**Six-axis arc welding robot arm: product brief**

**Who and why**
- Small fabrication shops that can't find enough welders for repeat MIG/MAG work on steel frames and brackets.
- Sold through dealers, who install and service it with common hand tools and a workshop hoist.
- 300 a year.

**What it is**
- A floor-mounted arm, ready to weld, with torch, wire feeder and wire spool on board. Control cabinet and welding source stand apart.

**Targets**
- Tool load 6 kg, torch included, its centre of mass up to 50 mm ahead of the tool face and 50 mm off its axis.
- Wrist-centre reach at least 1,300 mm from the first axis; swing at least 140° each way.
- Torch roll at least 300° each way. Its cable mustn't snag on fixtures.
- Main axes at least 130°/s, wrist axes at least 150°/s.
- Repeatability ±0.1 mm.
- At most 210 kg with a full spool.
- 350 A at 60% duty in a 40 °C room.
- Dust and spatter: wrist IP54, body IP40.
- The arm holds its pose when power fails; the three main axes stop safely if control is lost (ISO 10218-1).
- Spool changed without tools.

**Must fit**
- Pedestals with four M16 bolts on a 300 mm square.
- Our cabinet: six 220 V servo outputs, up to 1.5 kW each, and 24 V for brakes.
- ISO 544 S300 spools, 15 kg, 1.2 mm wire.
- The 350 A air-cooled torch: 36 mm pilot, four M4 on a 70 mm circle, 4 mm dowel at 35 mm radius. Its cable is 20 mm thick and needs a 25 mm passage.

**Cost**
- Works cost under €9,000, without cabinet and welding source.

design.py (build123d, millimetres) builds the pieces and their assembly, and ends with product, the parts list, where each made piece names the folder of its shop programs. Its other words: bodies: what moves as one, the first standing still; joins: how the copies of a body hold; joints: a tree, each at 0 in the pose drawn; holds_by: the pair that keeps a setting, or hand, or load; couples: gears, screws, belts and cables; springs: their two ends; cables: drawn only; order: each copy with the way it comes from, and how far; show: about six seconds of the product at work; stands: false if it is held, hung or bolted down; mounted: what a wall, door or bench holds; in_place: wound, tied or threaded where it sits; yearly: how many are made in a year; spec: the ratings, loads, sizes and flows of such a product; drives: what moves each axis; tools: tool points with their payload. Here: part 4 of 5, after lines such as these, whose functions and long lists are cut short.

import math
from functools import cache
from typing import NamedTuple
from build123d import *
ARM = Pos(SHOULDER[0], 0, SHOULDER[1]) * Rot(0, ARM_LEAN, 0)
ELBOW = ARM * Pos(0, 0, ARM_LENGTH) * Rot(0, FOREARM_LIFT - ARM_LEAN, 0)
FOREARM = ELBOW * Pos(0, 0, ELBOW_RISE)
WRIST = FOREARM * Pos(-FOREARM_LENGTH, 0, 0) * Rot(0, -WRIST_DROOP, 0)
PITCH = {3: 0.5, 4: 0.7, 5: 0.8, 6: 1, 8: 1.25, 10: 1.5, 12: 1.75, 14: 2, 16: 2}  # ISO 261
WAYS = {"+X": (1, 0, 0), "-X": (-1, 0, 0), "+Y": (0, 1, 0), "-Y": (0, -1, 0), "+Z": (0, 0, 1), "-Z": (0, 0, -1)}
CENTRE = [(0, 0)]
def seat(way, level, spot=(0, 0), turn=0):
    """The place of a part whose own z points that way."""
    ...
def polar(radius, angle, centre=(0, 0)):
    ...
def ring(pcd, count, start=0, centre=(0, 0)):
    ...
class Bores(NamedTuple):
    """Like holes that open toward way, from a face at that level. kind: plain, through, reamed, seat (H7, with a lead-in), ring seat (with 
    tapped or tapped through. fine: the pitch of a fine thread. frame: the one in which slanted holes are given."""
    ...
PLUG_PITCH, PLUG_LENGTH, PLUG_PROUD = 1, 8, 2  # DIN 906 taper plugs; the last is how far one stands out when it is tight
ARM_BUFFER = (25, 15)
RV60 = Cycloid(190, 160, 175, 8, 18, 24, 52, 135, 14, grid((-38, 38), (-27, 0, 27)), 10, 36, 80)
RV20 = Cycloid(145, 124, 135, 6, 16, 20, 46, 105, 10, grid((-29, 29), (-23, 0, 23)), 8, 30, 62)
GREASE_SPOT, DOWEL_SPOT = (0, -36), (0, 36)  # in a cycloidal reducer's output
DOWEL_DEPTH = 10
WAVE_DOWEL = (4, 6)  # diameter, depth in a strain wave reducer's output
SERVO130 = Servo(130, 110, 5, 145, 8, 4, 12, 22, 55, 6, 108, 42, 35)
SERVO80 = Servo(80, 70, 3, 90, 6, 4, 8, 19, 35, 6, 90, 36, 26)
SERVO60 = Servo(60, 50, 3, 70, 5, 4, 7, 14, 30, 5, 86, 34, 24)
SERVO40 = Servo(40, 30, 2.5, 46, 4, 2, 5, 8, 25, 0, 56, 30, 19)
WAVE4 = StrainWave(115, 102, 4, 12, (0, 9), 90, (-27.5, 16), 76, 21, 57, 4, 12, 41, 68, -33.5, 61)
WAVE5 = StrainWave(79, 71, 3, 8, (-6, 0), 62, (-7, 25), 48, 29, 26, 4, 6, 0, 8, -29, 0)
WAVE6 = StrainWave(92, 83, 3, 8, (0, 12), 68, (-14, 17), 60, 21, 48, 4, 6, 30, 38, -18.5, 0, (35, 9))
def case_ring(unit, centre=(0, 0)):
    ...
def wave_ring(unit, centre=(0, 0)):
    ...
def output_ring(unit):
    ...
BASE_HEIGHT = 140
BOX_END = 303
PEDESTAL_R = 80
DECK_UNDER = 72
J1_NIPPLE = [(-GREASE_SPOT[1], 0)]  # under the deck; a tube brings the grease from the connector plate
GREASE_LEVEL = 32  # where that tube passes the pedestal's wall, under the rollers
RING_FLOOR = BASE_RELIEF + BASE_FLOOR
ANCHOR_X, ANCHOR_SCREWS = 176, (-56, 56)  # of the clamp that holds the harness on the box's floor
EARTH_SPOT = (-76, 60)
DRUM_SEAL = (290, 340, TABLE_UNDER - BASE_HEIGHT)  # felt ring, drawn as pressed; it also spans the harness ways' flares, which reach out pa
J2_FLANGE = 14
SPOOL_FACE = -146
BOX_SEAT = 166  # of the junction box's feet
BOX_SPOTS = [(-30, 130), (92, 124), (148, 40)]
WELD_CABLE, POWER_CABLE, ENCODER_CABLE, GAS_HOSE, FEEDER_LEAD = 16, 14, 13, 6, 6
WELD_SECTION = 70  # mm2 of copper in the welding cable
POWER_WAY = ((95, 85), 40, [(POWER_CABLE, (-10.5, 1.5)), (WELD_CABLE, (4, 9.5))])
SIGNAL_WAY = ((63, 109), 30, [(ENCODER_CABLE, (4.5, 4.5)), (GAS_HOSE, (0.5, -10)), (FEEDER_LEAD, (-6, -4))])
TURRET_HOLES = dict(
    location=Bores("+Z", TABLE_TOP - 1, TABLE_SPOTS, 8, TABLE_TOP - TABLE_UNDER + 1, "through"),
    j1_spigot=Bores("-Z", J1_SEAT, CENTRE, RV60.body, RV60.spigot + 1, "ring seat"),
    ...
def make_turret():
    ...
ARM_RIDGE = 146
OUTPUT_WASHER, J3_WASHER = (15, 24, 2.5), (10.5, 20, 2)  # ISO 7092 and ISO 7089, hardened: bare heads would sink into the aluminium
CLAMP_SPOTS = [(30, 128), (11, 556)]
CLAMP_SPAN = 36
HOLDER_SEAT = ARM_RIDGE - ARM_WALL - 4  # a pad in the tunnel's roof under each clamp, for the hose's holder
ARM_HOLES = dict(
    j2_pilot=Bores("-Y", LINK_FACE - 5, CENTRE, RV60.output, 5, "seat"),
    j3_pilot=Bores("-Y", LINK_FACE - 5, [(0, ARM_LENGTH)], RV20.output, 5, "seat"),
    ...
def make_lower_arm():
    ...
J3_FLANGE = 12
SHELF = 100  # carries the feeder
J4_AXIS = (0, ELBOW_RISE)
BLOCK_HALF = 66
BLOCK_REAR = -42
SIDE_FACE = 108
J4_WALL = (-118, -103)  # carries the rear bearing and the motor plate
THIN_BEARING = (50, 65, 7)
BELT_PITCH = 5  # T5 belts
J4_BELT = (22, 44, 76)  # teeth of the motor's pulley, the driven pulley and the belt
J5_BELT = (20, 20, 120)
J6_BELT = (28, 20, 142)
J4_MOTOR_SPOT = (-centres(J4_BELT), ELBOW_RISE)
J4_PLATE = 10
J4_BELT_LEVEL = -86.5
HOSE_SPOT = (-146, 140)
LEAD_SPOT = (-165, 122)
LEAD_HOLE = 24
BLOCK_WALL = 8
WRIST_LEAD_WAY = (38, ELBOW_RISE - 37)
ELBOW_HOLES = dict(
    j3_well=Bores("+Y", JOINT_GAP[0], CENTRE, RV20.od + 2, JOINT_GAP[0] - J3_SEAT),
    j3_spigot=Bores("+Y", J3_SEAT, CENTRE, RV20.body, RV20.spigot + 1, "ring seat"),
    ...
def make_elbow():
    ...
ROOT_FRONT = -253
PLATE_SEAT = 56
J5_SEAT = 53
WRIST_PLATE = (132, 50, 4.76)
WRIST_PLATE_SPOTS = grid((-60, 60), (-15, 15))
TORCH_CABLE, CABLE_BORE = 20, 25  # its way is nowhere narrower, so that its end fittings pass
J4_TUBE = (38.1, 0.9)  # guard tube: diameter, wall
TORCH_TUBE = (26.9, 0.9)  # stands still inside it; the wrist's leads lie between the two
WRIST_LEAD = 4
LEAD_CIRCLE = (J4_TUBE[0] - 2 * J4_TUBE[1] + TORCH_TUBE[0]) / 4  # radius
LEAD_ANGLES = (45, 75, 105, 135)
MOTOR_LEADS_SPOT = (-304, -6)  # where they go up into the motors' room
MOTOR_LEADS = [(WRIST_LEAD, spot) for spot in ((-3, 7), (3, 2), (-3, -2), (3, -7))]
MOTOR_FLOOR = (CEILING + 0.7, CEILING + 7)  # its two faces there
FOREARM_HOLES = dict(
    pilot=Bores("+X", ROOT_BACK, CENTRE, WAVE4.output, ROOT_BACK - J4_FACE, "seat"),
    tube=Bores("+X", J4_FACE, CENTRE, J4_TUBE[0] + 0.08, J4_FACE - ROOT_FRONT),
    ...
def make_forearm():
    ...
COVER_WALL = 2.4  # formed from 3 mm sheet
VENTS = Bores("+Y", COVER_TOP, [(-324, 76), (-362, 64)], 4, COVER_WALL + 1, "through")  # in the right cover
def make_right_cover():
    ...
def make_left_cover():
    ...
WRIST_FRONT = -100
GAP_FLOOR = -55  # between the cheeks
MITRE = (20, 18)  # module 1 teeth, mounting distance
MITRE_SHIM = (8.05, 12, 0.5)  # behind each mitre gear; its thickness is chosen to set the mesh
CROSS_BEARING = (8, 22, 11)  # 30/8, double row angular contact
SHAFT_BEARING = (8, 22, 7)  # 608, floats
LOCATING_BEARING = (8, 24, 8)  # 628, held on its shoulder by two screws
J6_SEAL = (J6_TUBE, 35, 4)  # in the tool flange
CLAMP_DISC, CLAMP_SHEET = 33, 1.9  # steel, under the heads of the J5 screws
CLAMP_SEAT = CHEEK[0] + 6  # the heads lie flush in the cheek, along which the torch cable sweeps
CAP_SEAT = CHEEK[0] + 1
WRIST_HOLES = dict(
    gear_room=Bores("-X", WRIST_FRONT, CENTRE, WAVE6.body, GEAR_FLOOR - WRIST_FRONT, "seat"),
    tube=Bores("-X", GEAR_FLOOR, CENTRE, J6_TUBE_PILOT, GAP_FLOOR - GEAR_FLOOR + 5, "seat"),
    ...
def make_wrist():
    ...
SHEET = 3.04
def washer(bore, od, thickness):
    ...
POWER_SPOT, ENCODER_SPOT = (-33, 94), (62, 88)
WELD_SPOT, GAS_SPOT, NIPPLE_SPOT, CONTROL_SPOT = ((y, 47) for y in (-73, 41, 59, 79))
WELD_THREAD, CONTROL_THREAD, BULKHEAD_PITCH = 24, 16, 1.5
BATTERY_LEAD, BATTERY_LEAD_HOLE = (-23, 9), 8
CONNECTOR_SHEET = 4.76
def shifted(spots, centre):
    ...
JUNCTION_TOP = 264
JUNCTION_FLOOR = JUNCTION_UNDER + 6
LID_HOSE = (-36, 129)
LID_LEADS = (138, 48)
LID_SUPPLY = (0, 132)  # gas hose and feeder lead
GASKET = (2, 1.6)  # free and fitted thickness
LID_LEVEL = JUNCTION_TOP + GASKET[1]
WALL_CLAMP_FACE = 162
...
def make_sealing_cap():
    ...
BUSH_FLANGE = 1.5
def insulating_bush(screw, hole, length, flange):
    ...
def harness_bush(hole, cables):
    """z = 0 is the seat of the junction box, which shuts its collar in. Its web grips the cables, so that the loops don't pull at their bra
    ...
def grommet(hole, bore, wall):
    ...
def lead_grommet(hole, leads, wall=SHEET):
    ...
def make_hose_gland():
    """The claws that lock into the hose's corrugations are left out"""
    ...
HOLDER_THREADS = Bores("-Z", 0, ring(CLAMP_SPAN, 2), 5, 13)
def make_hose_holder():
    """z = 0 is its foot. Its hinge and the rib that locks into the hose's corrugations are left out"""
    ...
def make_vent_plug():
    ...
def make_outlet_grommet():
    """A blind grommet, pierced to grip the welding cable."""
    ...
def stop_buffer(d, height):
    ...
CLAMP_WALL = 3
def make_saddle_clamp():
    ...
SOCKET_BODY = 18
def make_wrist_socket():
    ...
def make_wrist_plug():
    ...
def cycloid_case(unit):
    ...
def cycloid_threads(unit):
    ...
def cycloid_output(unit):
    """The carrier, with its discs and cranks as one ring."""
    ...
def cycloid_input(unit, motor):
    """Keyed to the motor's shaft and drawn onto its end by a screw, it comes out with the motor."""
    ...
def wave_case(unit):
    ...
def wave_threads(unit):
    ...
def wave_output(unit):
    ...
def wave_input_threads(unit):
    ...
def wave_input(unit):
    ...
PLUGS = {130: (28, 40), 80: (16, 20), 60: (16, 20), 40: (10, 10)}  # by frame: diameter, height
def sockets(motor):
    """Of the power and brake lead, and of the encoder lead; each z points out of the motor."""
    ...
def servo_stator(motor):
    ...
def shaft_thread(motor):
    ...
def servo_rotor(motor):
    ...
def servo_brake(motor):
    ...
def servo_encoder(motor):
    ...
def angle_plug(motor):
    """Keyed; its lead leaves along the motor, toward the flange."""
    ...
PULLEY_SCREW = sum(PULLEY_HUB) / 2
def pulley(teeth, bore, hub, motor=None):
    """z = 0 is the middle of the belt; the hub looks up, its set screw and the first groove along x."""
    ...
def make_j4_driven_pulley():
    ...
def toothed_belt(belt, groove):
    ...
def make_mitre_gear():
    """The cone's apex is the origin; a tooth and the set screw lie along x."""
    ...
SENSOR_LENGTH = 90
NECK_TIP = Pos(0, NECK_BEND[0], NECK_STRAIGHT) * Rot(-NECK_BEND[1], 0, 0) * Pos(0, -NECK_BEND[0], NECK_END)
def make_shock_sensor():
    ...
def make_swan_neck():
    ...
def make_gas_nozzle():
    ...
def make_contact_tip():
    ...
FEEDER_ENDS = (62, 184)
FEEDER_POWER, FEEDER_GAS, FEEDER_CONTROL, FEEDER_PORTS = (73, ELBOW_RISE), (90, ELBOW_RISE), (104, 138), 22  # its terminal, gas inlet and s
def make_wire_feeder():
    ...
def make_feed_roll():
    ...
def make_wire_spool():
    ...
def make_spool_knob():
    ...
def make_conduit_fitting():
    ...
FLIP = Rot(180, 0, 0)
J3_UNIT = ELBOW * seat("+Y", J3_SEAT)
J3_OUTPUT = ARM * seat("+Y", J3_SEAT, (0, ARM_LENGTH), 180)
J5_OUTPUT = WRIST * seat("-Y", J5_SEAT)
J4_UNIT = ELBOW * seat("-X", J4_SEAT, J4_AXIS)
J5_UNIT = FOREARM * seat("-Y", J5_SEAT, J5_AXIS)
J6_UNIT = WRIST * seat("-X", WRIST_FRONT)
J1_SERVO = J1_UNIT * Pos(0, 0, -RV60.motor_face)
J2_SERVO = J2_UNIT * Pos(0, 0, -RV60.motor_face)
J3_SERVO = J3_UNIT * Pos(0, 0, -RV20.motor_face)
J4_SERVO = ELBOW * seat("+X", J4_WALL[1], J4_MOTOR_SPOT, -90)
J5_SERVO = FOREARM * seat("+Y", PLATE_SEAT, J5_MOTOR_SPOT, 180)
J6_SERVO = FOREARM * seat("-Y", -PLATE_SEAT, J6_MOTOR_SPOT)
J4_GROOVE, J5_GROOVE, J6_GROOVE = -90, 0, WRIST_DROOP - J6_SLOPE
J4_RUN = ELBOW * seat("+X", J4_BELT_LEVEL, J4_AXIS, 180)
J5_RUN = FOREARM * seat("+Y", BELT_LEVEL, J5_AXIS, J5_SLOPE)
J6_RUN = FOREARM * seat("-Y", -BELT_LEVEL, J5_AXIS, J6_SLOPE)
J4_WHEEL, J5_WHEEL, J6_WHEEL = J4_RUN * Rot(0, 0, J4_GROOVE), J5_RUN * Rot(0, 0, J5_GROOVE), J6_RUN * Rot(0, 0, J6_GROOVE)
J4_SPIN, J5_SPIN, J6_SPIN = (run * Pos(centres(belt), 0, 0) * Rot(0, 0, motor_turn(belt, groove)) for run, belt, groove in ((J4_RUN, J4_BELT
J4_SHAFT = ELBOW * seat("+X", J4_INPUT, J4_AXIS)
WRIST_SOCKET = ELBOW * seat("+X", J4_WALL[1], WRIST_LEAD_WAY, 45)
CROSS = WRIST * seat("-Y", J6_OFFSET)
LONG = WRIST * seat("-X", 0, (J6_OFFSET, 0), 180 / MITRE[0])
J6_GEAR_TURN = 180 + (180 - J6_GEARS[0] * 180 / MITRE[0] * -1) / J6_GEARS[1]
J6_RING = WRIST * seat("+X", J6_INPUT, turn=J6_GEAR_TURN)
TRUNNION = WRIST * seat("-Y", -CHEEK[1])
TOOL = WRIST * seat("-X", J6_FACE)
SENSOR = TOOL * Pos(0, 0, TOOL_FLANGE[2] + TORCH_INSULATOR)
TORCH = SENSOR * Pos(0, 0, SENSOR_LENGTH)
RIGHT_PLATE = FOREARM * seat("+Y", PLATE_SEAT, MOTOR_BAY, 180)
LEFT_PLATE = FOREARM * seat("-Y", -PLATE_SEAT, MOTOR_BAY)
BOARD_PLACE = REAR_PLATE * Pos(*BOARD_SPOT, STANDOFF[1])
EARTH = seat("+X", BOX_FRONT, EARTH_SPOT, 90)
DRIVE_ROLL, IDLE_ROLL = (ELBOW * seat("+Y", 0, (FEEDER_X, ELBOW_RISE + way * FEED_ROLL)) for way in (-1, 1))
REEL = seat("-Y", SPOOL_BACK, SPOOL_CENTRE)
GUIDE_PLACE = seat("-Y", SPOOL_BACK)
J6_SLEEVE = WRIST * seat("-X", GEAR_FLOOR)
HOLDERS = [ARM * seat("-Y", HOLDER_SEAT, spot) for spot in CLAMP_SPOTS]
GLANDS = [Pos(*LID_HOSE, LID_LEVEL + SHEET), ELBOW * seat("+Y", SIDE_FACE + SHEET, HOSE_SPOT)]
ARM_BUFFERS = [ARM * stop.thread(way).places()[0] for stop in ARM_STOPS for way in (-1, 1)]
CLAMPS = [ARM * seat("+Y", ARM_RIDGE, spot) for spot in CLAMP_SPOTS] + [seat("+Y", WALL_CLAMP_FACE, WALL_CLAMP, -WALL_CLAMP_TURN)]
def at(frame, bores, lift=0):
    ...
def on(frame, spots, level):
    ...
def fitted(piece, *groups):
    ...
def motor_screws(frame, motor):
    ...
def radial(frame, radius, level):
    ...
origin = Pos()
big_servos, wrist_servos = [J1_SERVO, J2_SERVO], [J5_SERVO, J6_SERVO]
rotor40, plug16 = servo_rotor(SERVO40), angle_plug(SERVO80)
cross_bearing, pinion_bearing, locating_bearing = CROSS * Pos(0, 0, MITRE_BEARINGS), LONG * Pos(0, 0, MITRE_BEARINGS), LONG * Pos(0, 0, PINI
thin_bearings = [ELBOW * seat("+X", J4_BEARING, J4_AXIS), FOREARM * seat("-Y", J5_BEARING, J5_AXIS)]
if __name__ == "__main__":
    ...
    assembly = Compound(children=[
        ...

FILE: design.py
        *fitted(taper_plug(10), at(origin, TURRET_HOLES["outlet"], PLUG_PROUD), at(ARM, ARM_HOLES["j2_drain"], PLUG_PROUD), at(ARM, ARM_HOLES["j3_drain"], PLUG_PROUD)),  # Drain plug
        *fitted(grease_nipple(), at(ARM, ARM_HOLES["j2_grease"]), at(ARM, ARM_HOLES["j3_grease"])),  # Grease nipple
        origin * make_turret(),  # Turret-1
        Pos(0, 0, BASE_HEIGHT) * washer(*DRUM_SEAL),  # Drum seal-1
        *fitted(servo_stator(SERVO130), big_servos),  # Large motor stator
        *fitted(servo_rotor(SERVO130), big_servos),  # Large motor rotor
        *fitted(servo_brake(SERVO130), big_servos),  # Large motor brake
        *fitted(servo_encoder(SERVO130), big_servos),  # Large motor encoder
        *fitted(angle_plug(SERVO130), [frame * place for frame in big_servos for place in sockets(SERVO130)]),  # Large plug
        *fitted(cap_screw(8, 25), motor_screws(J1_SERVO, SERVO130), motor_screws(J2_SERVO, SERVO130)),  # Large motor screw
        J2_SERVO * make_j2_motor_flange(),  # J2 motor flange-1
        J2_SERVO * Pos(0, 0, J2_FLANGE + 10 - SEAL_WIDTH) * shaft_seal(*J2_MOTOR_FLANGE.seal),  # J2 shaft seal-1
        *fitted(cap_screw(8, 20), at(J2_SERVO, J2_MOTOR_FLANGE.holes()["screws"])),  # J2 flange screw
        origin * make_junction_box(),  # Junction box-1
        *fitted(cap_screw(6, 22), on(origin, BOX_SPOTS, JUNCTION_FLOOR)),  # Junction box screw
        Pos(*POWER_WAY[0], BOX_SEAT) * harness_bush(*POWER_WAY[1:]),  # Harness bush-1
        Pos(*SIGNAL_WAY[0], BOX_SEAT) * harness_bush(*SIGNAL_WAY[1:]),  # Signal bush-1
        origin * make_outlet_grommet(),  # Outlet grommet-1
        seat("-Y", WALL_CLAMP_FACE + SHEET) * make_junction_hatch(),  # Junction hatch-1
        *fitted(button_screw(4, 10), at(origin, JUNCTION_HOLES["hatch"], SHEET)),  # Hatch screw
        Pos(0, 0, JUNCTION_TOP) * make_lid_gasket(),  # Lid gasket-1
        Pos(0, 0, LID_LEVEL) * make_junction_lid(),  # Junction lid-1
        *fitted(button_screw(5, 12), at(origin, JUNCTION_HOLES["lid"], GASKET[1] + SHEET)),  # Lid screw
        *fitted(make_hose_gland(), GLANDS),  # Hose gland
        *fitted(lock_nut(GLAND_THREAD, GLAND_FLATS, 4), [frame * Pos(0, 0, -SHEET) * FLIP for frame in GLANDS]),  # Gland nut
        Pos(*LID_LEADS, LID_LEVEL) * lead_grommet(TURRET_LEAD_HOLE, TURRET_LEADS),  # Lead grommet-1
        Pos(*LID_SUPPLY, LID_LEVEL) * lead_grommet(SUPPLY_HOLE, SUPPLY_LEADS),  # Supply grommet-1
        seat("-Y", SPOOL_FACE) * make_spool_bracket(),  # Spool bracket-1
        *fitted(cap_screw(10, 25), at(origin, TURRET_HOLES["spool"], SPOOL_PLATE)),  # Spool bracket screw
        REEL * Rot(0, 0, WIRE_ANGLE) * make_spool_tray(),  # Spool tray-1
        *fitted(button_screw(5, 8), at(seat("-Y", SPOOL_FACE), TRAY_THREADS, SPOOL_COVER[2])),  # Tray screw
        REEL * Pos(0, 0, SPOOL_CASE) * Rot(0, 0, WIRE_ANGLE) * FLIP * make_spool_cover(),  # Spool cover-1
        REEL * make_spool_spindle(),  # Spool spindle-1
        seat("+Y", SPOOL_FACE, SPOOL_CENTRE) * washer(*SPINDLE_WASHER),  # Spindle washer-1
        seat("+Y", SPOOL_FACE + SPINDLE_WASHER[2], SPOOL_CENTRE) * cap_screw(10, 25),  # Spindle screw-1
        REEL * Pos(0, 0, SPINDLE_COLLAR) * make_drag_disc(),  # Drag disc-1
        REEL * make_spool_hub(),  # Spool hub-1
        REEL * Pos(*DRIVE_SPOT, HUB_START) * dowel(*DRIVE_PIN),  # Drive pin-1
        REEL * Pos(0, 0, HUB_FLOOR) * make_drag_washer(),  # Drag washer-1
        REEL * Pos(0, 0, SPOOL_START) * make_wire_spool(),  # Wire spool-1
        REEL * Pos(0, 0, SPOOL_END) * make_spool_retainer(),  # Spool retainer-1
        REEL * Pos(0, 0, SPRING_SEAT) * make_drag_spring(),  # Drag spring-1
        REEL * Pos(0, 0, SPRING_SEAT + DRAG_SPRING[4]) * washer(*SPRING_WASHER),  # Drag nut washer-1
        REEL * Pos(0, 0, SPRING_SEAT + DRAG_SPRING[4] + SPRING_WASHER[2]) * make_drag_nut(),  # Drag nut-1
        REEL * Pos(0, 0, SPOOL_CASE) * make_spool_knob(),  # Spool knob-1
        GUIDE_PLACE * make_wire_guide(),  # Wire guide-1
        *fitted(cap_screw(8, 25), at(GUIDE_PLACE, GUIDE_HOLES["screws"], SPOOL_PLATE)),  # Guide screw
        *fitted(make_conduit_fitting(), at(GUIDE_PLACE, GUIDE_HOLES["fitting"])),  # Conduit fitting
        ARM * make_lower_arm(),  # Lower arm-1
        *fitted(make_saddle_clamp(), CLAMPS),  # Cable clamp
        *fitted(button_screw(5, 12), on(CLAMPS[2], ring(CLAMP_SPAN, 2), CLAMP_WALL)),  # Clamp screw
        *fitted(make_hose_holder(), HOLDERS),  # Hose holder
        *fitted(button_screw(5, 25), *[on(frame, ring(CLAMP_SPAN, 2), CLAMP_WALL) for frame in CLAMPS[:2]]),  # Holder screw
        *fitted(stop_buffer(*ARM_BUFFER), ARM_BUFFERS),  # Arm buffer
        J3_UNIT * cycloid_case(RV20),  # J3 reducer case-1
        J3_OUTPUT * cycloid_output(RV20),  # J3 reducer output-1
        J3_OUTPUT * Pos(*DOWEL_SPOT, RV20.length - DOWEL_DEPTH) * diamond_dowel(RV20.dowel),  # J3 dowel-1
        J3_UNIT * cycloid_input(RV20, SERVO80),  # J3 reducer input gear-1
        J3_UNIT * Pos(0, 0, -8) * o_ring(RV20),  # J3 O-ring-1
        *fitted(cap_screw(6, 30), on(J3_UNIT, case_ring(RV20), RV20.flange)),  # J3 case screw
        *fitted(cap_screw(10, 30), at(ARM, ARM_HOLES["j3_bolts"], J3_WASHER[2])),  # J3 output bolt
        *fitted(washer(*J3_WASHER), at(ARM, ARM_HOLES["j3_bolts"])),  # J3 washer
        ELBOW * make_elbow(),  # Elbow-1
        ELBOW * seat("-Y", BLOCK_WALL - BLOCK_HALF, LEAD_SPOT) * lead_grommet(LEAD_HOLE, ELBOW_LEADS, BLOCK_WALL),  # Elbow grommet-1
        J3_SERVO * make_j3_motor_flange(),  # J3 motor flange-1
        J3_SERVO * Pos(0, 0, J3_FLANGE + 10 - SEAL_WIDTH) * shaft_seal(*J3_MOTOR_FLANGE.seal),  # J3 shaft seal-1
        *fitted(cap_screw(6, 16), at(J3_SERVO, J3_MOTOR_FLANGE.holes()["screws"])),  # J3 flange screw
        J3_SERVO * servo_stator(SERVO80),  # J3 motor stator-1
        J3_SERVO * servo_rotor(SERVO80),  # J3 motor rotor-1
        J3_SERVO * servo_brake(SERVO80),  # J3 motor brake-1
        J3_SERVO * servo_encoder(SERVO80),  # J3 motor encoder-1
        *fitted(cap_screw(6, 20), motor_screws(J3_SERVO, SERVO80)),  # J3 motor screw
        *fitted(plug16, [J3_SERVO * place for place in sockets(SERVO80)], [J4_SERVO * place for place in sockets(SERVO60)]),  # Medium plug
        J4_UNIT * wave_case(WAVE4),  # J4 reducer case-1
        J4_UNIT * wave_output(WAVE4),  # J4 reducer output-1
        J4_UNIT * wave_input(WAVE4),  # J4 wave generator-1
        *fitted(dowel(WAVE_DOWEL[0], 2 * WAVE_DOWEL[1]), [frame * Pos(unit.output_pcd / 2, 0, unit.face - WAVE_DOWEL[1]) for frame, unit in ((J4_UNIT, WAVE4), (J5_OUTPUT, WAVE5), (J6_UNIT, WAVE6))]),  # Small dowel
        *fitted(cap_screw(4, 16), on(J4_UNIT, wave_ring(WAVE4), WAVE4.flange[1])),  # J4 case screw
        J4_SHAFT * make_j4_input_shaft(),  # J4 input shaft-1
        *fitted(cap_screw(3, 10), on(J4_SHAFT, J4_SHAFT_HOLES["screws"].spots, J4_SHAFT_FLANGE[1])),  # J4 input screw
        *fitted(bearing_ring(THIN_BEARING, False), thin_bearings),  # Thin bearing inner ring
        *fitted(bearing_ring(THIN_BEARING, True), thin_bearings),  # Thin bearing outer ring
        J4_SHAFT * Pos(0, J4_KEY_FLOOR, 0) * make_j4_key(),  # J4 key-1
        J4_WHEEL * make_j4_driven_pulley(),  # J4 driven pulley-1
        J4_SPIN * pulley(J4_BELT[0], SERVO60.shaft, 28, SERVO60),  # J4 motor pulley-1
        J4_RUN * toothed_belt(J4_BELT, J4_GROOVE),  # J4 belt-1
        ELBOW * seat("+X", J4_WALL[1], J4_MOTOR_SPOT) * make_j4_motor_plate(),  # J4 motor plate-1
        *fitted(cap_screw(5, 20), at(ELBOW, ELBOW_HOLES["plate"], J4_PLATE)),  # J4 plate screw
        *fitted(cap_screw(4, 16), at(ELBOW, ELBOW_HOLES["jacks"])),  # Tension screw
        J4_SERVO * servo_stator(SERVO60),  # J4 motor stator-1
        J4_SPIN * Pos(0, 0, J4_WALL[1] - J4_BELT_LEVEL) * servo_rotor(SERVO60),  # J4 motor rotor-1
        J4_SERVO * servo_brake(SERVO60),  # J4 motor brake-1
        J4_SERVO * servo_encoder(SERVO60),  # J4 motor encoder-1
        *fitted(cap_screw(5, 16), motor_screws(J4_SERVO, SERVO60)),  # J4 motor screw
        *fitted(taper_plug(10), at(ELBOW, ELBOW_HOLES["access"], PLUG_PROUD)),  # Access plug
        WRIST_SOCKET * make_wrist_socket(),  # Wrist socket-1
        *fitted(button_screw(3, 8), at(ELBOW, ELBOW_HOLES["socket"], 3)),  # Wrist socket screw
        WRIST_SOCKET * make_wrist_plug(),  # Wrist plug-1
        ELBOW * seat("+X", BLOCK_REAR) * make_rear_cover(),  # Rear cover-1
        ELBOW * seat("+X", BLOCK_REAR, J4_AXIS) * grommet(TORCH_TUBE_HOLE, TORCH_TUBE[0] - 0.4, SHEET),  # Torch cable grommet-1
        FOREARM * seat("+X", TORCH_TUBE_FRONT) * make_torch_tube(),  # Torch tube-1
        *fitted(tube_bush(*TORCH_TUBE), [FOREARM * seat("-X", TORCH_TUBE_FRONT), FOREARM * seat("+X", TORCH_TUBE_FRONT + TORCH_TUBE_LENGTH)]),  # Torch tube bush
        ELBOW * seat("-Y", SIDE_FACE + SHEET) * make_side_cover(),  # Side cover-1
        *fitted(button_screw(4, 10), at(ELBOW, ELBOW_HOLES["rear"], SHEET), at(ELBOW, ELBOW_HOLES["side"], SHEET)),  # Elbow cover screw
        *fitted(make_eye_bolt(), at(ELBOW, ELBOW_HOLES["eye"])),  # Eye bolt
        ELBOW * Pos(0, 0, SHELF) * make_feeder_bracket(),  # Feeder bracket-1
        *fitted(cap_screw(8, 16), at(ELBOW, ELBOW_HOLES["bracket"], SHEET)),  # Feeder bracket screw
        ELBOW * Pos(0, 0, SHELF + SHEET) * make_feeder_insulator(),  # Feeder insulator-1
        ELBOW * make_wire_feeder(),  # Wire feeder-1
        DRIVE_ROLL * make_feed_roll(),  # Drive roll-1
        IDLE_ROLL * make_feed_roll(),  # Idle roll-1
        *fitted(insulating_bush(*FEEDER_BUSH), [ELBOW * seat("-Z", SHELF, spot) for spot in FEEDER_SPOTS]),  # Feeder bush
        *fitted(cap_screw(6, 16), [ELBOW * seat("-Z", SHELF - BUSH_FLANGE, spot) for spot in FEEDER_SPOTS]),  # Feeder screw
        FOREARM * make_forearm(),  # Forearm-1
        FOREARM * seat("+X", J4_TUBE_FRONT) * make_j4_guard_tube(),  # J4 guard tube-1
        FOREARM * seat("+X", J4_TUBE_FRONT + J4_TUBE_LENGTH) * tube_bush(*J4_TUBE),  # J4 tube bush-1
        FOREARM * seat("-X", J4_TUBE_FRONT) * make_lead_guide(),  # Lead guide-1
        FOREARM * Pos(*MOTOR_LEADS_SPOT, MOTOR_FLOOR[1]) * FLIP * lead_grommet(LEAD_HOLE, [(d, (x, -y)) for d, (x, y) in MOTOR_LEADS], MOTOR_FLOOR[1] - MOTOR_FLOOR[0]),  # Forearm grommet-1

        *fitted(make_blanking_plug(), *[at(FOREARM, FOREARM_HOLES[f"{side}_location"])[:2] for side in ("right", "left")]),  # Blanking plug
        *fitted(cap_screw(4, 20), [FOREARM * seat("-X", ROOT_FRONT, spot) for spot in output_ring(WAVE4)]),  # J4 output screw
        *fitted(make_wrist_motor_plate(), [RIGHT_PLATE, LEFT_PLATE]),  # Wrist motor plate
        *fitted(button_screw(4, 12), on(RIGHT_PLATE, WRIST_PLATE_SPOTS, WRIST_PLATE[2]), on(LEFT_PLATE, WRIST_PLATE_SPOTS, WRIST_PLATE[2])),  # Wrist plate screw
        *fitted(servo_stator(SERVO40), wrist_servos),  # Wrist motor stator
        *fitted(rotor40, [spin * Pos(0, 0, PLATE_SEAT - BELT_LEVEL) for spin in (J5_SPIN, J6_SPIN)]),  # Wrist motor rotor
        *fitted(servo_brake(SERVO40), wrist_servos),  # Wrist motor brake
        *fitted(servo_encoder(SERVO40), wrist_servos),  # Wrist motor encoder
        *fitted(angle_plug(SERVO40), [frame * place for frame in wrist_servos for place in sockets(SERVO40)]),  # Small plug
        *fitted(cap_screw(4, 10), motor_screws(J5_SERVO, SERVO40), motor_screws(J6_SERVO, SERVO40)),  # Wrist motor screw
        *fitted(pulley(20, 8, 20), [J5_SPIN, J5_WHEEL, J6_WHEEL]),  # Wrist pulley
        J6_SPIN * pulley(J6_BELT[0], 8, 20),  # J6 motor pulley-1
        *fitted(set_screw(4, 6), [radial(frame, FLAT + 6, PULLEY_SCREW) for frame in (J5_SPIN, J5_WHEEL, J6_WHEEL, J6_SPIN)], [radial(J4_SPIN, 15, PULLEY_SCREW), radial(J4_WHEEL, J4_KEY_FLOOR + J4_KEY[1] + 6, PULLEY_SCREW)]),  # Pulley set screw
        J5_RUN * toothed_belt(J5_BELT, J5_GROOVE),  # J5 belt-1
        J6_RUN * toothed_belt(J6_BELT, J6_GROOVE),  # J6 belt-1
        FOREARM * make_right_cover(),  # Right cover-1
        *fitted(make_vent_plug(), at(FOREARM, VENTS)),  # Vent plug
        FOREARM * make_left_cover(),  # Left cover-1
        *fitted(button_screw(4, 10), at(FOREARM, FOREARM_HOLES["right_cover"], COVER_WALL), at(FOREARM, FOREARM_HOLES["left_cover"], COVER_WALL)),  # Forearm cover screw
        J5_UNIT * wave_case(WAVE5),  # J5 reducer case-1
        J5_OUTPUT * wave_output(WAVE5),  # J5 reducer output-1
        J5_WHEEL * Pos(0, 0, J5_SEAT - BELT_LEVEL) * FLIP * wave_input(WAVE5),  # J5 wave generator-1
        *fitted(cap_screw(3, 12), at(FOREARM, FOREARM_HOLES["j5_case"], -WAVE5.flange[0])),  # J5 case screw
        WRIST * make_wrist(),  # Wrist-1
        WRIST * seat("-Y", CLAMP_SEAT) * make_clamp_disc(),  # Clamp disc-1
        *fitted(cap_screw(4, 12), on(WRIST * seat("-Y", CLAMP_SEAT), output_ring(WAVE5), CLAMP_SHEET)),  # J5 output screw
        WRIST * seat("-Y", -CAP_SEAT) * make_sealing_cap(),  # Sealing cap-1
        *fitted(taper_plug(8), at(WRIST, WRIST_HOLES["spur_grease"], PLUG_PROUD), at(WRIST, WRIST_HOLES["mitre_grease"], PLUG_PROUD)),  # Grease plug
        J6_SLEEVE * make_j6_guard_tube(),  # J6 guard tube-1
        *fitted(button_screw(3, 8), at(J6_SLEEVE, J6_TUBE_HOLES)),  # J6 tube screw
        TRUNNION * make_trunnion(),  # Trunnion-1
        *fitted(cap_screw(3, 20), at(TRUNNION, TRUNNION_HOLES["screws"])),  # Trunnion screw
        CROSS * make_cross_shaft(),  # Cross shaft-1
        cross_bearing * bearing_ring(CROSS_BEARING, False),  # Cross bearing inner ring-1
        cross_bearing * bearing_ring(CROSS_BEARING, True),  # Cross bearing outer ring-1
        *fitted(washer(*MITRE_SHIM), [frame * Pos(0, 0, MITRE[1]) for frame in (CROSS, LONG)]),  # Mitre shim
        *fitted(make_mitre_gear(), [CROSS, LONG]),  # Mitre gear
        *fitted(set_screw(3, 4), [radial(frame, FLAT + 4, MITRE_SCREW) for frame in (CROSS, LONG)]),  # Mitre set screw
        LONG * make_pinion_shaft(),  # Pinion shaft-1
        pinion_bearing * bearing_ring(SHAFT_BEARING, False),  # Pinion bearing inner ring-1
        pinion_bearing * bearing_ring(SHAFT_BEARING, True),  # Pinion bearing outer ring-1
        pinion_bearing * Pos(0, 0, SHAFT_BEARING[2]) * make_bearing_spacer(),  # Bearing spacer-1
        locating_bearing * bearing_ring(LOCATING_BEARING, False),  # Locating bearing inner ring-1
        locating_bearing * bearing_ring(LOCATING_BEARING, True),  # Locating bearing outer ring-1
        *fitted(washer(4.3, 9, 0.8), at(WRIST, WRIST_HOLES["retainers"])),  # Bearing washer
        *fitted(button_screw(4, 8), at(WRIST, WRIST_HOLES["retainers"], 0.8)),  # Bearing screw
        J6_RING * make_j6_gear(),  # J6 gear-1
        J6_UNIT * wave_case(WAVE6),  # J6 reducer case-1
        J6_UNIT * wave_output(WAVE6),  # J6 reducer output-1
        J6_UNIT * Rot(0, 0, -J6_GEAR_TURN) * wave_input(WAVE6),  # J6 wave generator-1
        *fitted(cap_screw(3, 20), on(J6_UNIT, wave_ring(WAVE6), WAVE6.flange[1])),  # J6 case screw
        TOOL * make_tool_flange(),  # Tool flange-1
        TOOL * Pos(0, 0, J6_SEAL[2]) * FLIP * shaft_seal(*J6_SEAL),  # J6 shaft seal-1
        *fitted(cap_screw(4, 12), at(TOOL, TOOL_HOLES["screws"])),  # Tool flange screw
        *fitted(dowel(4, 16), at(TOOL, TOOL_HOLES["dowel"], -TOOL_HOLES["dowel"].depth)),  # Torch dowel
        TOOL * Pos(0, 0, TOOL_FLANGE[2]) * make_torch_insulator(),  # Torch insulator-1
        SENSOR * make_shock_sensor(),  # Shock sensor-1
        *fitted(insulating_bush(*SENSOR_BUSH), on(SENSOR, TOOL_SPOTS, 5)),  # Sensor bush
        *fitted(cap_screw(4, 20), on(SENSOR, TOOL_SPOTS, 5 + BUSH_FLANGE)),  # Sensor screw
        TORCH * make_swan_neck(),  # Swan neck-1
        TORCH * NECK_TIP * Pos(0, 0, 30) * make_contact_tip(),  # Contact tip-1
        TORCH * NECK_TIP * make_gas_nozzle(),  # Gas nozzle-1
    ])


# ---------------------------------------------------------------- cables
UP = Pos()
X, Y, Z, BACK_X, BACK_Y, BACK_Z = (WAYS[way] for way in ("+X", "+Y", "+Z", "-X", "-Y", "-Z"))
SHEATH, MAROON = "black rubber", "#6f2d2f plastic"
SOCKET_BACK = BOX_END + CONNECTOR_SHEET - SOCKET_BODY


def point(place):
    return [round(v, 3) for v in place.position]


def heading(frame, way=Z):
    return [round(v, 6) for v in (frame * Pos(Vector(way).normalized())).position - frame.position]


def cable(d, finish, *runs):
    """Each run is a body, its frame and corner points. The cable rounds each corner as widely as the neighbouring ones let it."""
    stops = [(body, (frame * Pos(p)).position) for body, frame, *points in runs for p in points]
    legs = [b[1] - a[1] for a, b in zip(stops, stops[1:])]
    turns = [0, *(math.tan(math.radians(a.get_angle(b)) / 2) for a, b in zip(legs, legs[1:])), 0]
    radii = [leg.length / max(a + b, 0.001) for leg, a, b in zip(legs, turns, turns[1:])]
    through = [(*stops[0], legs[0])]
    for k, (body, corner) in enumerate(stops[1:-1], 1):
        reach = turns[k] * min(radii[k - 1], radii[k])
        through += [(body, corner + leg.normalized() * side * reach, leg) for side, leg in ((-1, legs[k - 1]), (1, legs[k]))]
    through.append((*stops[-1], legs[-1]))
    kept = [a for a, b in zip(through, through[1:]) if (a[1] - b[1]).length > min(d / 2, 5)] + through[-1:]
    return {"d": d, "finish": finish, "through": [[body, point(Pos(at)), heading(UP, way)] for body, at, way in kept]}


def through_table(way, number):
    spot, _, cables = way
    return shifted([cables[number][1]], spot)[0]


def in_clamp(line, *levels):
    """Points of a line of the harness, before and behind its clamp."""
    d, y, _ = line
    return [(ANCHOR_X + x, y, RING_FLOOR + d / 2) for x in levels]


def j1_loop(line, apex, hole, *way):
    """From the connector plate through the clamp, round the pedestal, over the roller at the apex, back on the others and up through the turret."""
    d, y, lane = line
    low, high, side = RING_FLOOR + d / 2, ROLLER_LEVEL + (ROLLER_TREAD + d) / 2, 1 if apex > 0 else -1
    corner, rise = lane / math.cos(math.radians(15)), math.degrees(math.atan2(hole[1], hole[0]))
    entry = (lane - abs(y) * math.sin(math.radians(30))) / math.cos(math.radians(30))
    turn = polar((high - low) / 2, apex + 90 * side, polar(lane, apex))
    return [
        ("base", UP, *way, *in_clamp(line, 7, -7), (entry, y, low), *[(*polar(corner, a), low) for a in range(45 * side, apex, 30 * side)]),
        ("loop carrier", UP, (*turn, low), (*turn, high)),
        ("turret", UP, *[(*polar(corner, a), high) for a in range(apex - 15 * side, round(rise + 25 * side), -30 * side)], (*hole, high), (*hole, high + max(3.1 * d, 26))),
    ]


def plug_end(body, frame, motor, which, lead):
    """The last straight of a lead, into its plug."""
    d, height = PLUGS[motor.frame]
    return body, frame * sockets(motor)[which], (-0.9 * d - lead, 0, 0.66 * height), (-0.9 * d, 0, 0.66 * height)


def clamped(body, number, *levels):
    return body, CLAMPS[number], *[(0, level, WELD_CABLE / 2) for level in levels]


def behind(spot, shift=0, back=0):
    return SOCKET_BACK - back, spot[0] + shift, spot[1]


POWER_HOLE, WELD_HOLE = (through_table(POWER_WAY, k) for k in range(2))
ENCODER_HOLE, GAS_HOLE, CONTROL_HOLE = (through_table(SIGNAL_WAY, k) for k in range(3))
POWER_APEX, SIGNAL_APEX = ROLLER_ANGLES[0], ROLLER_ANGLES[-1]  # the two loops roll one behind the other
BRANCH = JUNCTION_FLOOR + 8
HOSE_START = LID_LEVEL + SHEET + GLAND_FLOOR
HOSE_END = (HOSE_SPOT[0], SIDE_FACE + SHEET + GLAND_FLOOR, HOSE_SPOT[1])
HOSE_PATH = [(x, HOLDER_SEAT - HOSE_DEPTH, z + along) for (x, z), run in zip(CLAMP_SPOTS, ((-31, -8, 8, 60), (-60, -8, 8, 41))) for along in run]
SUPPLY_BOW = 205  # how far gas hose and feeder lead stand out beside J2


def to_hose(hole, lane, side):
    return "turret", UP, (*hole, BRANCH), (*hole, 225), (30, lane, 225), (LID_HOSE[0], LID_HOSE[1] + side, 225), (LID_HOSE[0], LID_HOSE[1] + side, HOSE_START - 16), (LID_HOSE[0], LID_HOSE[1] + side, HOSE_START)


def supply_line(number, loop, hole, *way):
    """Under the harness to its own grommet in the lid, over J2 in a bow with slack for the whole range, then tied behind the hose through the lower arm to the feeder."""
    d, shift = SUPPLY_LEADS[number]
    spot, side = shifted([shift], LID_SUPPLY)[0], 8 * number
    return cable(
        d, SHEATH, *loop,
        ("turret", UP, (*hole, BRANCH - 2), (*hole, 212 - side), (*spot, 212 - side), (*spot, JUNCTION_TOP), (*spot, JUNCTION_TOP + 10), (*spot, JUNCTION_TOP + 70 - side)),
        ("turret", ARM, (135, SUPPLY_BOW, -40 - side)),
        ("lower arm", ARM, (30 - side, SUPPLY_BOW, -15 - side), (40 - side, 112, 50), *[(x + 32 - side, y - 12, z) for x, y, z in HOSE_PATH]),
        ("elbow", ELBOW, *way),
    )


def turret_lead(number, frame, *way):
    """Branches off its harness in the junction box and leaves by the lid."""
    (d, shift), which = TURRET_LEADS[number], number % 2
    hole, spot = (POWER_HOLE, ENCODER_HOLE)[which], shifted([shift], LID_LEADS)[0]
    return cable(d, MAROON, ("turret", UP, (*hole, BRANCH), (*hole, 238 + 12 * which), (*spot, 240 + 8 * which), (*spot, JUNCTION_TOP + 4), *way), plug_end("turret", frame, SERVO130, which, 20))


def elbow_lead(number, frame, motor, lead, *way):
    """From the end of the hose, under the J4 shaft and out through the elbow's left wall."""
    d, (x, z) = ELBOW_LEADS[number]
    start, hole = (HOSE_END[0] + x - 2, HOSE_END[2] + z), shifted([(x, z)], LEAD_SPOT)[0]
    run = [(spot[0], y, spot[1]) for spot, y in ((start, HOSE_END[1]), (start, 70), (hole, 20), (hole, -BLOCK_HALF - 4))]
    return cable(d, SHEATH, ("elbow", ELBOW, *run, *way), plug_end("elbow", frame, motor, number % 2, lead))


def socket_lead(k):
    """From the end of the hose to the wrist's socket."""
    (u, v), (x, z) = polar(5, 90 * k + 45, WRIST_LEAD_WAY), polar(10.3, (36, 12, -12, -36)[k], HOSE_SPOT)
    return cable(WRIST_LEAD, SHEATH, ("elbow", ELBOW, (x, HOSE_END[1], z), (x, u, z), (J4_WALL[1] - 17, u, v)))


def wrist_lead(k, frame, which, lead, rise, *way):
    """From the wrist's plug, past the J4 belt, between guard tube and torch tube, where it winds with J4, and up to its motor."""
    (rear_y, rear_z), (y, z) = polar(LEAD_CIRCLE, LEAD_ANGLES[k] - 105, J4_AXIS), polar(LEAD_CIRCLE, LEAD_ANGLES[k])
    (u, v), hole = polar(5, 90 * k + 225, WRIST_LEAD_WAY), shifted([MOTOR_LEADS[k][1]], MOTOR_LEADS_SPOT)[0]
    back = BLOCK_REAR - 5
    winding = [(x, *polar(LEAD_CIRCLE + 0.1, LEAD_ANGLES[k] - 105 + 15 * n)) for n, x in enumerate(range(-80, -250, -24))]
    return cable(
        WRIST_LEAD, SHEATH,
        ("elbow", ELBOW, (J4_WALL[1] + 27, u, v), (back, u, v), (back, rear_y, rear_z)),
        ("forearm", FOREARM, *winding, (J4_TUBE_FRONT, y, z), (J4_TUBE_FRONT - 14, y, z), (*hole, 17), (*hole, MOTOR_FLOOR[0] - 3), (*hole, MOTOR_FLOOR[1] + 1), (*hole, rise), *way),
        plug_end("forearm", frame, SERVO40, which, lead),
    )


# Round J1 the three thick lines are loose, finely stranded cores in braided sleeves; the thickest core is 5.1 across
CABLES = [
    cable(POWER_CABLE, SHEATH, *j1_loop(POWER_LINE, POWER_APEX, POWER_HOLE, behind(POWER_SPOT, 10), behind(POWER_SPOT, 10, 32), *in_clamp(POWER_LINE, 38)), ("turret", UP, (*POWER_HOLE, BRANCH))),
    cable(10, SHEATH, to_hose(POWER_HOLE, 119, -4.5)),  # motors of J3 to J6
    cable(ENCODER_CABLE, SHEATH, *j1_loop(ENCODER_LINE, SIGNAL_APEX, ENCODER_HOLE, behind(ENCODER_SPOT), behind(ENCODER_SPOT, 0, 32), *in_clamp(ENCODER_LINE, 38)), ("turret", UP, (*ENCODER_HOLE, BRANCH))),
    cable(8, SHEATH, to_hose(ENCODER_HOLE, 144, 7)),  # encoders of J3 to J6
    cable(2.5, "red plastic", ("base", BOARD_PLACE, (-6, 9.5, 7), (-6, 9.5, 18), (*BATTERY_LEAD, 18), (*BATTERY_LEAD, -32)), ("base", UP, (BOX_END - 38, 50, 72), (SOCKET_BACK - 14, 56, 76), (SOCKET_BACK, 56, 76))),  # battery lead
    cable(4, "green-yellow plastic", ("base", UP, behind(POWER_SPOT, -36), (BOX_END - 45, -72, 98), (190, EARTH_SPOT[0], 112)), ("base", EARTH, (44, 0, 3), (12, 0, 3))),  # protective earth
    cable(  # grease tube
        GREASE_LINE[0], "white plastic",
        ("base", UP, (BOX_END - 11, *NIPPLE_SPOT), (BOX_END - 28, *NIPPLE_SPOT), (240, 4, 44), *in_clamp(GREASE_LINE, 34, 0, -50), (PEDESTAL_R + 22, 0, GREASE_LEVEL), (*J1_NIPPLE[0], GREASE_LEVEL), (*J1_NIPPLE[0], DECK_UNDER - 16), (*J1_NIPPLE[0], DECK_UNDER - 3)),
    ),
    turret_lead(0, J1_SERVO, (132.5, 53.5, 288)),
    turret_lead(1, J1_SERVO, (133, 43, 286), (110, -10, 315)),
    turret_lead(2, J2_SERVO, (143.5, 53.5, 296), (146, -20, 330), (92, -105, 352), (30, -128, 418), (-50, -132, 466)),
    turret_lead(3, J2_SERVO, (143, 43, 284), (144, -28, 316), (88, -108, 338), (20, -132, 402), (-55, -134, 428)),
    cable(  # hose with the leads of J3 to J6; between gland and holder it has slack for the whole range of J2, and of J3
        HOSE, SHEATH,
        ("turret", UP, (*LID_HOSE, HOSE_START), (*LID_HOSE, HOSE_START + GLAND_HEIGHT - GLAND_FLOOR), (*LID_HOSE, HOSE_START + 84)),
        ("lower arm", ARM, (-3, 143, -62), (2, 118, 52), *HOSE_PATH),
        ("elbow", ELBOW, (10, 160, 30), (0, 221, 112), (HOSE_SPOT[0], 221, HOSE_SPOT[1]), (HOSE_SPOT[0], HOSE_END[1] + GLAND_HEIGHT - GLAND_FLOOR, HOSE_SPOT[1]), HOSE_END),
    ),
    elbow_lead(0, J3_SERVO, SERVO80, 30, (LEAD_SPOT[0] + 3.6, -96, LEAD_SPOT[1] - 4.2), (-90, -92, 92), (44, -100, 62)),
    elbow_lead(1, J3_SERVO, SERVO80, 56, (LEAD_SPOT[0] - 4.2, -106, LEAD_SPOT[1] - 4), (-90, -102, 86), (62, -92, 56)),
    elbow_lead(2, J4_SERVO, SERVO60, 30),
    elbow_lead(3, J4_SERVO, SERVO60, 52),
    *[socket_lead(k) for k in range(4)],
    wrist_lead(0, J6_SERVO, 1, 14, 60),
    wrist_lead(1, J5_SERVO, 0, 26, 88, (-400, 22, 86), (-428, 22, 80)),
    wrist_lead(2, J6_SERVO, 0, 8, 46),
    wrist_lead(3, J5_SERVO, 1, 20, 90, (-408, 12, 92), (-426, -8, 90)),
    cable(  # welding cable; its loop over J2 has slack for the whole range. The crimp sleeve that joins its cores to the rubber cable before the outlet is left out
        WELD_CABLE, SHEATH,
        *j1_loop(WELD_LINE, POWER_APEX, WELD_HOLE, behind(WELD_SPOT), behind(WELD_SPOT, 0, 28), *in_clamp(WELD_LINE, 38)),
        ("turret", UP, (*WELD_HOLE, 215), (125, -2, 256), (218, 44, 214), OUTLET_LINE[0], *[Vector(OUTLET_LINE[0]) * (1 - k) + Vector(OUTLET_LINE[1]) * k for k in (0.82, 1)]),
        clamped("turret", 2, 40, 0, -50),
        ("turret", UP, (-85, 280, 345)),
        ("lower arm", ARM, (34, 280, -10)),
        clamped("lower arm", 0, 50, 0, -50),
        ("lower arm", ARM, (32, ARM_RIDGE + WELD_CABLE / 2, 340)),
        clamped("lower arm", 1, 50, -8, -30),
        ("elbow", ELBOW, (70, 176, 30), (FEEDER_POWER[0], 135, FEEDER_POWER[1]), (FEEDER_POWER[0], FEEDER_PORTS, FEEDER_POWER[1])),
    ) | {"name": f"welding cable H01N2-E, {WELD_SECTION} mm2 (EN 50525-2-81); in base and junction box 7 ETFE cores of 10 mm2, 150 C"},
    supply_line(0, j1_loop(GAS_LINE, SIGNAL_APEX, GAS_HOLE, (BOX_END - 3, *GAS_SPOT), behind(GAS_SPOT), behind(GAS_SPOT, 0, 10), *in_clamp(GAS_LINE, 80)), GAS_HOLE, (42, 126, 20), (80, 128, 130), (FEEDER_GAS[0], 85, FEEDER_GAS[1]), (FEEDER_GAS[0], FEEDER_PORTS, FEEDER_GAS[1])),
    supply_line(1, j1_loop(CONTROL_LINE, SIGNAL_APEX, CONTROL_HOLE, behind(CONTROL_SPOT), behind(CONTROL_SPOT, 0, 20), *in_clamp(CONTROL_LINE, 60)), CONTROL_HOLE, (33, 138, 20), (98, 136, 112), (FEEDER_CONTROL[0], 70, FEEDER_CONTROL[1]), (FEEDER_CONTROL[0], 6, FEEDER_CONTROL[1])),
    cable(  # torch cable: liner, current, gas and the shock sensor's pair; it bows between the prongs. Its swivel in the sensor is left out
        TORCH_CABLE, SHEATH,
        ("elbow", FOREARM, (FEEDER_ENDS[0], 0, 0), (-90, 0, 0)),
        ("forearm", FOREARM, (TORCH_TUBE_FRONT, 0, 0), (-470, 0, 0), (-545, 0, 26)),
        ("wrist", WRIST, (32, 0, 0), (GAP_FLOOR, 0, 0), (WRIST_FRONT, 0, 0)),
        ("tool", SENSOR, (0, 0, SENSOR_LENGTH - 14)),
    ),
    cable(  # wire conduit, 1.9 m
        9, SHEATH,
        ("turret", UP, (GUIDE_END + 6, *WIRE_OUT), (GUIDE_END + 46, *WIRE_OUT), (430, -175, 530), (655, -40, 500), (890, 115, 560), (1015, 210, 680)),
        ("elbow", UP, (1010, 250, 860), (855, 215, 1030), (585, 130, 1140)),
        ("elbow", FOREARM, (FEEDER_ENDS[1] + 76, 0, 0), (FEEDER_ENDS[1], 0, 0)),
    ),
    cable(1.2, "copper", ("turret", UP, (SPOOL_CENTRE[0] + 50, WIRE_OUT[0], SPOOL_CENTRE[1] + 101), (205, WIRE_OUT[0], 506), (240, *WIRE_OUT), (GUIDE_END + 6, *WIRE_OUT))),  # welding wire
]


# ---------------------------------------------------------------- product
RED, BLACK = "#dc3f2a paint", "#33312e paint"


def copies(name, *numbers):
    """Copy number one, copy number n, or the copies from n to m."""
    numbers = numbers or (1,)
    return [f"{name}-{k}" for k in range(numbers[0], numbers[-1] + 1)]


def each(*names, number=1):
    return [f"{name}-{number}" for name in names]


def made(folder, material, finish, threads=()):
    return {"folder": folder, "material": material, "finish": finish} | ({"threads": list(threads)} if threads else {})


def bought(name, finish, material, grams, threads=()):
    return {"bought": name, "finish": finish, "material": material, "grams": grams} | ({"threads": list(threads)} if threads else {})


def standard(name, finish="blackened steel"):
    return {"bought": name, "finish": finish}


def tapped(*groups, pitch=None):
    return [{"male": False, "d": b.d, "pitch": pitch or PITCH[b.d], "from": point(place), "to": point(place * Pos(0, 0, -b.depth))} for b in groups for place in b.places()]


def stud(d, length, pitch=None):
    return [{"male": True, "d": d, "pitch": pitch or PITCH[d], "from": [0, 0, 0], "to": [0, 0, -length]}]


def pipe_plug(d, grams):
    return bought(f"taper screw plug DIN906 M{d}x{PLUG_PITCH}, steel, hexagon socket {d // 2}", "blackened steel", "mild steel S235", grams, [stud(d, PLUG_LENGTH, PLUG_PITCH)[0] | {"taper": "1:16"}])


def hub_thread(hub, bore, level=PULLEY_SCREW, d=4):
    return tapped(Bores("+X", hub / 2, [(0, level)], d, (hub - bore) / 2))


MOTOR_PARTS = ("stator", "rotor", "brake", "encoder")


def servo_unit(name, size, rating, grams):
    label = f"AC servo motor 220 V {rating}, with 24 V brake and 17 bit absolute encoder"
    return {f"{name} {part}": bought(label, "steel", "steel", g, tapped(*shaft_thread(size))) if part == "rotor" else bought(label, BLACK, "steel", g) for part, g in zip(MOTOR_PARTS, grams)}


def cycloid_unit(name, label, unit, grams):
    parts = (("case", BLACK, ()), ("output", "steel", tapped(cycloid_threads(unit))), ("input gear", "steel", ()))
    return {f"{name} {part}": bought(label, finish, "steel", g, threads) for (part, finish, threads), g in zip(parts, grams)}


def wave_unit(joint, label, unit, grams):
    parts = (("reducer case", BLACK, ()), ("reducer output", "steel", tapped(wave_threads(unit))), ("wave generator", "steel", tapped(wave_input_threads(unit)) if unit.input_pcd else ()))
    return {f"{joint} {part}": bought(label, finish, "steel", g, threads) for (part, finish, threads), g in zip(parts, grams)}


def bearing_unit(name, label, grams=(None, None)):
    return {f"{name} {part} ring": bought(label, "steel", "steel", g) if g else standard(label, "steel") for part, g in zip(("inner", "outer"), grams)}


def motor_frame(name, number=1):
    return each(*(f"{name} {part}" for part in MOTOR_PARTS if part != "rotor"), number=number)


def motor(name, number=1):
    return each(*(f"{name} {part}" for part in MOTOR_PARTS), number=number)


def cycloid(name, number=1):
    return each(f"{name} case", f"{name} output", number=number)


def geared_motor(joint, name, gear, frame, number=1):
    return group(f"J{joint} motor", put(motor(name, number)), put(f"{gear} input gear-{number}", frame, 60), put(f"Input gear screw-{joint}", frame, 100))


def wave(joint):
    return each(f"{joint} reducer case", f"{joint} reducer output", f"{joint} wave generator")


def bearing(name, number=1):
    return each(f"{name} inner ring", f"{name} outer ring", number=number)


def hinge(name, on, moves, frame, span=None):
    """A joint about the frame's z."""
    return {"name": name, "type": "hinge", "on": on, "moves": moves, "at": point(frame), "axis": heading(frame)} | ({"range": list(span)} if span else {})


def geared(follows, drive, ratio, *between, **words):
    return {"follows": follows, "drive": drive, "ratio": ratio, "between": list(between), **words}


def belted(follows, drive, belt, *between):
    return {"follows": follows, "drive": drive, "between": list(between), "belt": belt}


def drive(joint, name, number, rated, peak, speed):
    return {"joint": joint, "by": each(f"{name} stator", f"{name} rotor", number=number), "rated": rated, "peak": peak, "speed": speed, "brake": True}


def put(names, frame=None, travel=0, way=(0, 0, 1)):
    """A step of the order: the copies come in against that direction of the frame."""
    names = [names] if isinstance(names, str) else names
    return {"put": names} | ({"from": heading(frame, way), "travel": travel} if frame else {})


def group(name, *steps):
    return {"group": name, "steps": list(steps)}


def plugs(name, first, frame, travel):
    return put(copies(name, first, first + 1), frame, travel, X)


FEEDER = "wire feeder 24 V 80 W, two rolls, with printed-armature gear motor"
TORCH_SET = "robot torch 350 A air cooled, with shock sensor"

product = {
    "name": "Six-axis arc welding robot",
    "yearly": 300,
    "pieces": {
        "Base": made("base", "cast iron", BLACK),
        "Turret": made("turret", "ductile iron", RED),
        "Lower arm": made("lower_arm", "aluminium A356", RED),
        "Elbow": made("elbow", "aluminium A356", RED),
        "Forearm": made("forearm", "aluminium A356", RED),
        "Wrist": made("wrist", "aluminium A356", RED),
        "Junction box": made("junction_box", "aluminium A356", RED),
        "Right cover": made("right_cover", "ABS", "#33312e plastic"),
        "Left cover": made("left_cover", "ABS", "#33312e plastic"),
        "Spool cover": made("spool_cover", "PETG", "clear"),

        "Spool tray": made("spool_tray", "PETG", "clear"),
        "Connector plate": made("connector_plate", "mild steel S235", BLACK),
        "Junction lid": made("junction_lid", "steel DC01", RED),
        "Junction hatch": made("junction_hatch", "steel DC01", RED),
        "Side cover": made("side_cover", "steel DC01", BLACK),
        "Rear cover": made("rear_cover", "steel DC01", RED),
        "Feeder bracket": made("feeder_bracket", "steel DC01", BLACK),
        "Spool bracket": made("spool_bracket", "mild steel S235", BLACK),
        "Wrist motor plate": made("wrist_motor_plate", "mild steel S235", "zinc steel"),
        "Feeder insulator": made("feeder_insulator", "acetal (POM)", "black plastic"),
        "Drag disc": made("drag_disc", "felt", "black felt"),
        "Drag spring": made("drag_spring", "spring steel", "steel"),
        "Drag washer": made("drag_washer", "steel DC01", "zinc steel"),
        "Lid gasket": made("lid_gasket", "rubber NBR", "black rubber"),
        "Harness pad": made("harness_pad", "rubber NBR", "black rubber"),
        "Harness clamp": made("harness_clamp", "aluminium 6061-T6", "aluminium"),
        "Loop carrier": made("loop_carrier", "acetal (POM)", "black plastic"),
        "Loop roller": made("loop_roller", "acetal (POM)", "black plastic"),
        "Clamp disc": made("clamp_disc", "structural steel S355", "zinc steel"),
        "Battery cover": made("battery_cover", "ABS", "#33312e plastic"),
        "Stop block": made("stop_block", "steel C45", "blackened steel"),
        "J4 motor plate": made("j4_motor_plate", "aluminium 6061-T6", "aluminium"),
        "Wire guide": made("wire_guide", "acetal (POM)", "black plastic"),
        "J2 motor flange": made("j2_motor_flange", "aluminium 6061-T6", BLACK),
        "J3 motor flange": made("j3_motor_flange", "aluminium 6061-T6", BLACK),
        "J4 input shaft": made("j4_input_shaft", "aluminium 7075-T6", "aluminium"),
        "J4 guard tube": made("j4_guard_tube", "stainless steel 304", "stainless steel"),
        "Torch tube": made("torch_tube", "stainless steel 304", "stainless steel"),
        "Lead guide": made("lead_guide", "phenolic laminate", "black plastic"),
        "J6 guard tube": made("j6_guard_tube", "alloy steel 42CrMo4", "steel"),
        "Trunnion": made("trunnion", "alloy steel 42CrMo4", "steel"),
        "Cross shaft": made("cross_shaft", "alloy steel 42CrMo4", "steel"),
        "Pinion shaft": made("pinion_shaft", "alloy steel 42CrMo4", "steel"),
        "Bearing spacer": made("bearing_spacer", "steel C45", "steel"),
        "J6 gear": made("j6_gear", "alloy steel 42CrMo4", "steel"),
        "Tool flange": made("tool_flange", "alloy steel 42CrMo4", "blackened steel"),
        "Torch insulator": made("torch_insulator", "phenolic laminate", "black plastic"),
        "Spool spindle": made("spool_spindle", "steel C45", "blackened steel"),
        "Spool hub": made("spool_hub", "acetal (POM)", "black plastic", tapped(Bores("+Z", HUB_THREADED[0], CENTRE, HUB_THREAD, HUB_THREADED[0] - HUB_THREADED[1]), pitch=HUB_PITCH)),
        "Spool retainer": made("spool_retainer", "acetal (POM)", "black plastic", stud(HUB_THREAD, RETAINER_DEPTH, HUB_PITCH)),
        "Battery board": made("battery_board", "FR4", "green"),
        **servo_unit("Large motor", SERVO130, "1500 W, 6 N m, 3300 rpm at most", (4300, 1500, 1500, 400)),
        **servo_unit("J3 motor", SERVO80, "750 W, 2.4 N m, 4500 rpm at most", (1800, 550, 650, 150)),
        **servo_unit("J4 motor", SERVO60, "400 W, 1.27 N m, 4500 rpm at most", (950, 280, 400, 100)),
        **servo_unit("Wrist motor", SERVO40, "100 W, 0.32 N m, 5000 rpm at most", (330, 90, 190, 50)),
        **cycloid_unit("Large reducer", "two-stage cycloidal reducer, size 60, 121:1", RV60, (3300, 5900, 500)),
        **cycloid_unit("J3 reducer", "two-stage cycloidal reducer, size 20, 81:1", RV20, (1600, 2800, 300)),
        **wave_unit("J4", "large-bore hollow strain wave reducer, 115 across, bore 41, 50:1, 39 N m", WAVE4, (1450, 390, 260)),
        **wave_unit("J5", "strain wave reducer, size 17, 80:1, with input shaft", WAVE5, (470, 290, 44)),
        **wave_unit("J6", "large-bore hollow strain wave reducer, 92 across, bore 30, 30:1, 15 N m", WAVE6, (520, 280, 90)),
        **bearing_unit("Thin bearing", "sealed thin section bearing 61810-2RS, 50 x 65 x 7, 6.1 kN", (20, 32)),
        **bearing_unit("Cross bearing", "sealed double row angular contact ball bearing 30/8-2RS, 8 x 22 x 11, 5.2 kN", (6, 14)),
        **bearing_unit("Pinion bearing", "BEARING 608"),
        **bearing_unit("Locating bearing", "deep groove ball bearing 628, 8 x 24 x 8, 3.3 kN", (5, 12)),
        "Mitre shim": bought("shim ring 8 x 12, chosen from 0.3 to 0.7", "steel", "steel", 0.25),
        # the pulleys come bored, keyed and tapped to order
        "J4 driven pulley": bought("timing pulley T5, 44 teeth, 10 mm belt, bore 48, keyway", "aluminium", "aluminium", 92, hub_thread(J4_PULLEY_HUB, J4_PULLEY_BORE + 2 * J4_KEYWAY[1])),
        "J4 key": bought("low parallel key DIN 6885-3 A, 5 x 3 x 18", "steel", "steel", 2),
        "J4 motor pulley": bought("timing pulley T5, 22 teeth, 10 mm belt, bore 14, keyway", "aluminium", "aluminium", 36, hub_thread(28, SERVO60.shaft + 4.6)),
        "Wrist pulley": bought("timing pulley T5, 20 teeth, for 10 mm belt, hub 20, bore 8", "aluminium", "aluminium", 31, hub_thread(20, 8)),
        "J6 motor pulley": bought("timing pulley T5, 28 teeth, for 10 mm belt, hub 20, bore 8", "aluminium", "aluminium", 57, hub_thread(20, 8)),
        **{f"J{k} belt": bought(f"timing belt 10 T5/{belt[2] * BELT_PITCH}", "black rubber", "rubber", belt[2] // 8) for k, belt in ((4, J4_BELT), (5, J5_BELT), (6, J6_BELT))},
        "Mitre gear": bought("hardened mitre gear, module 1, 20 teeth, bore 8", "steel", "steel", 13, hub_thread(16, 8, MITRE_SCREW, 3)),
        "Large O-ring": standard("ORING 155x3", "black rubber"),
        "J3 O-ring": standard("ORING 119x3", "black rubber"),
        "J2 shaft seal": bought("radial shaft seal 36 x 52 x 7, FKM", "black rubber", "rubber", 12),
        "J3 shaft seal": bought("radial shaft seal 30 x 47 x 7, FKM", "black rubber", "rubber", 11),
        "J6 shaft seal": bought("radial shaft seal 28 x 35 x 4, FKM", "black rubber", "rubber", 2),
        "Drum seal": bought("self-adhesive ring of wool felt, 290 x 340, 5 thick", "black felt", "felt", 37),
        "Sealing cap": bought("gearbox end cap 35 x 4, NBR", "black rubber", "rubber", 5),
        "Grease nipple": bought("cone-headed grease nipple, M8 coarse", "zinc steel", "steel", 6, stud(8, 6)),
        "Bulkhead nipple": bought("cone-headed grease nipple M8, with spigot for 6 mm tube", "zinc steel", "steel", 7, stud(8, 6)),
        "Grease coupling": bought("push-in coupling M8 for 6 mm grease tube", "brass", "brass", 9, stud(8, 6)),
        "Gas coupling": bought("push-in coupling M10 for 6 mm tube, with 8 mm hose tail", "brass", "brass", 17, stud(10, 6)),
        "Buffer": bought("polyurethane stop buffer 25 x 20 with M8 stud", "black rubber", "polyurethane", 20, stud(8, 10)),
        "Arm buffer": bought("polyurethane stop buffer 25 x 15, 90 Shore A, with M8 stud", "#dc3f2a plastic", "polyurethane", 17, stud(8, 10)),
        "Roller axle": bought("shoulder screw ISO 7379, 10 x 30, M8", "blackened steel", "steel", 33, stud(*AXLE[2:4])),
        "Drain plug": pipe_plug(10, 4.2),
        "Access plug": pipe_plug(10, 4.2),
        "Grease plug": pipe_plug(8, 2.6),
        "Eye bolt": bought("lifting eye M6", "blackened steel", "steel", 28, stud(6, 11)),
        "Hose gland": bought("straight conduit gland M32 x 1.5 for corrugated conduit NW 23, IP66, with locking claws", "black plastic", "PA6", 16, stud(GLAND_THREAD, 11, BULKHEAD_PITCH)),
        "Gland nut": bought("lock nut M32 x 1.5", "brass", "brass", 11, tapped(Bores("+Z", 4, CENTRE, GLAND_THREAD, 4), pitch=BULKHEAD_PITCH)),
        "Hose holder": bought("hinged holder for corrugated conduit NW 23, with locking rib and two M5 inserts", "black plastic", "PA6", 16, tapped(HOLDER_THREADS)),
        "Lead grommet": bought("multiple cable grommet 2 x 9 and 2 x 6 for a 34 hole, 3 mm panel", "black rubber", "rubber", 9),
        "Supply grommet": bought("multiple cable grommet 2 x 6 for an 18 hole, 3 mm panel", "black rubber", "rubber", 3),
        "Battery grommet": bought("cable grommet 3 for an 8 hole, 5 mm panel", "black rubber", "rubber", 1),
        "Outlet grommet": bought("oval blind grommet for a 56 x 22 slot, 5 mm wall, pierced for the cable", "black rubber", "rubber", 9),
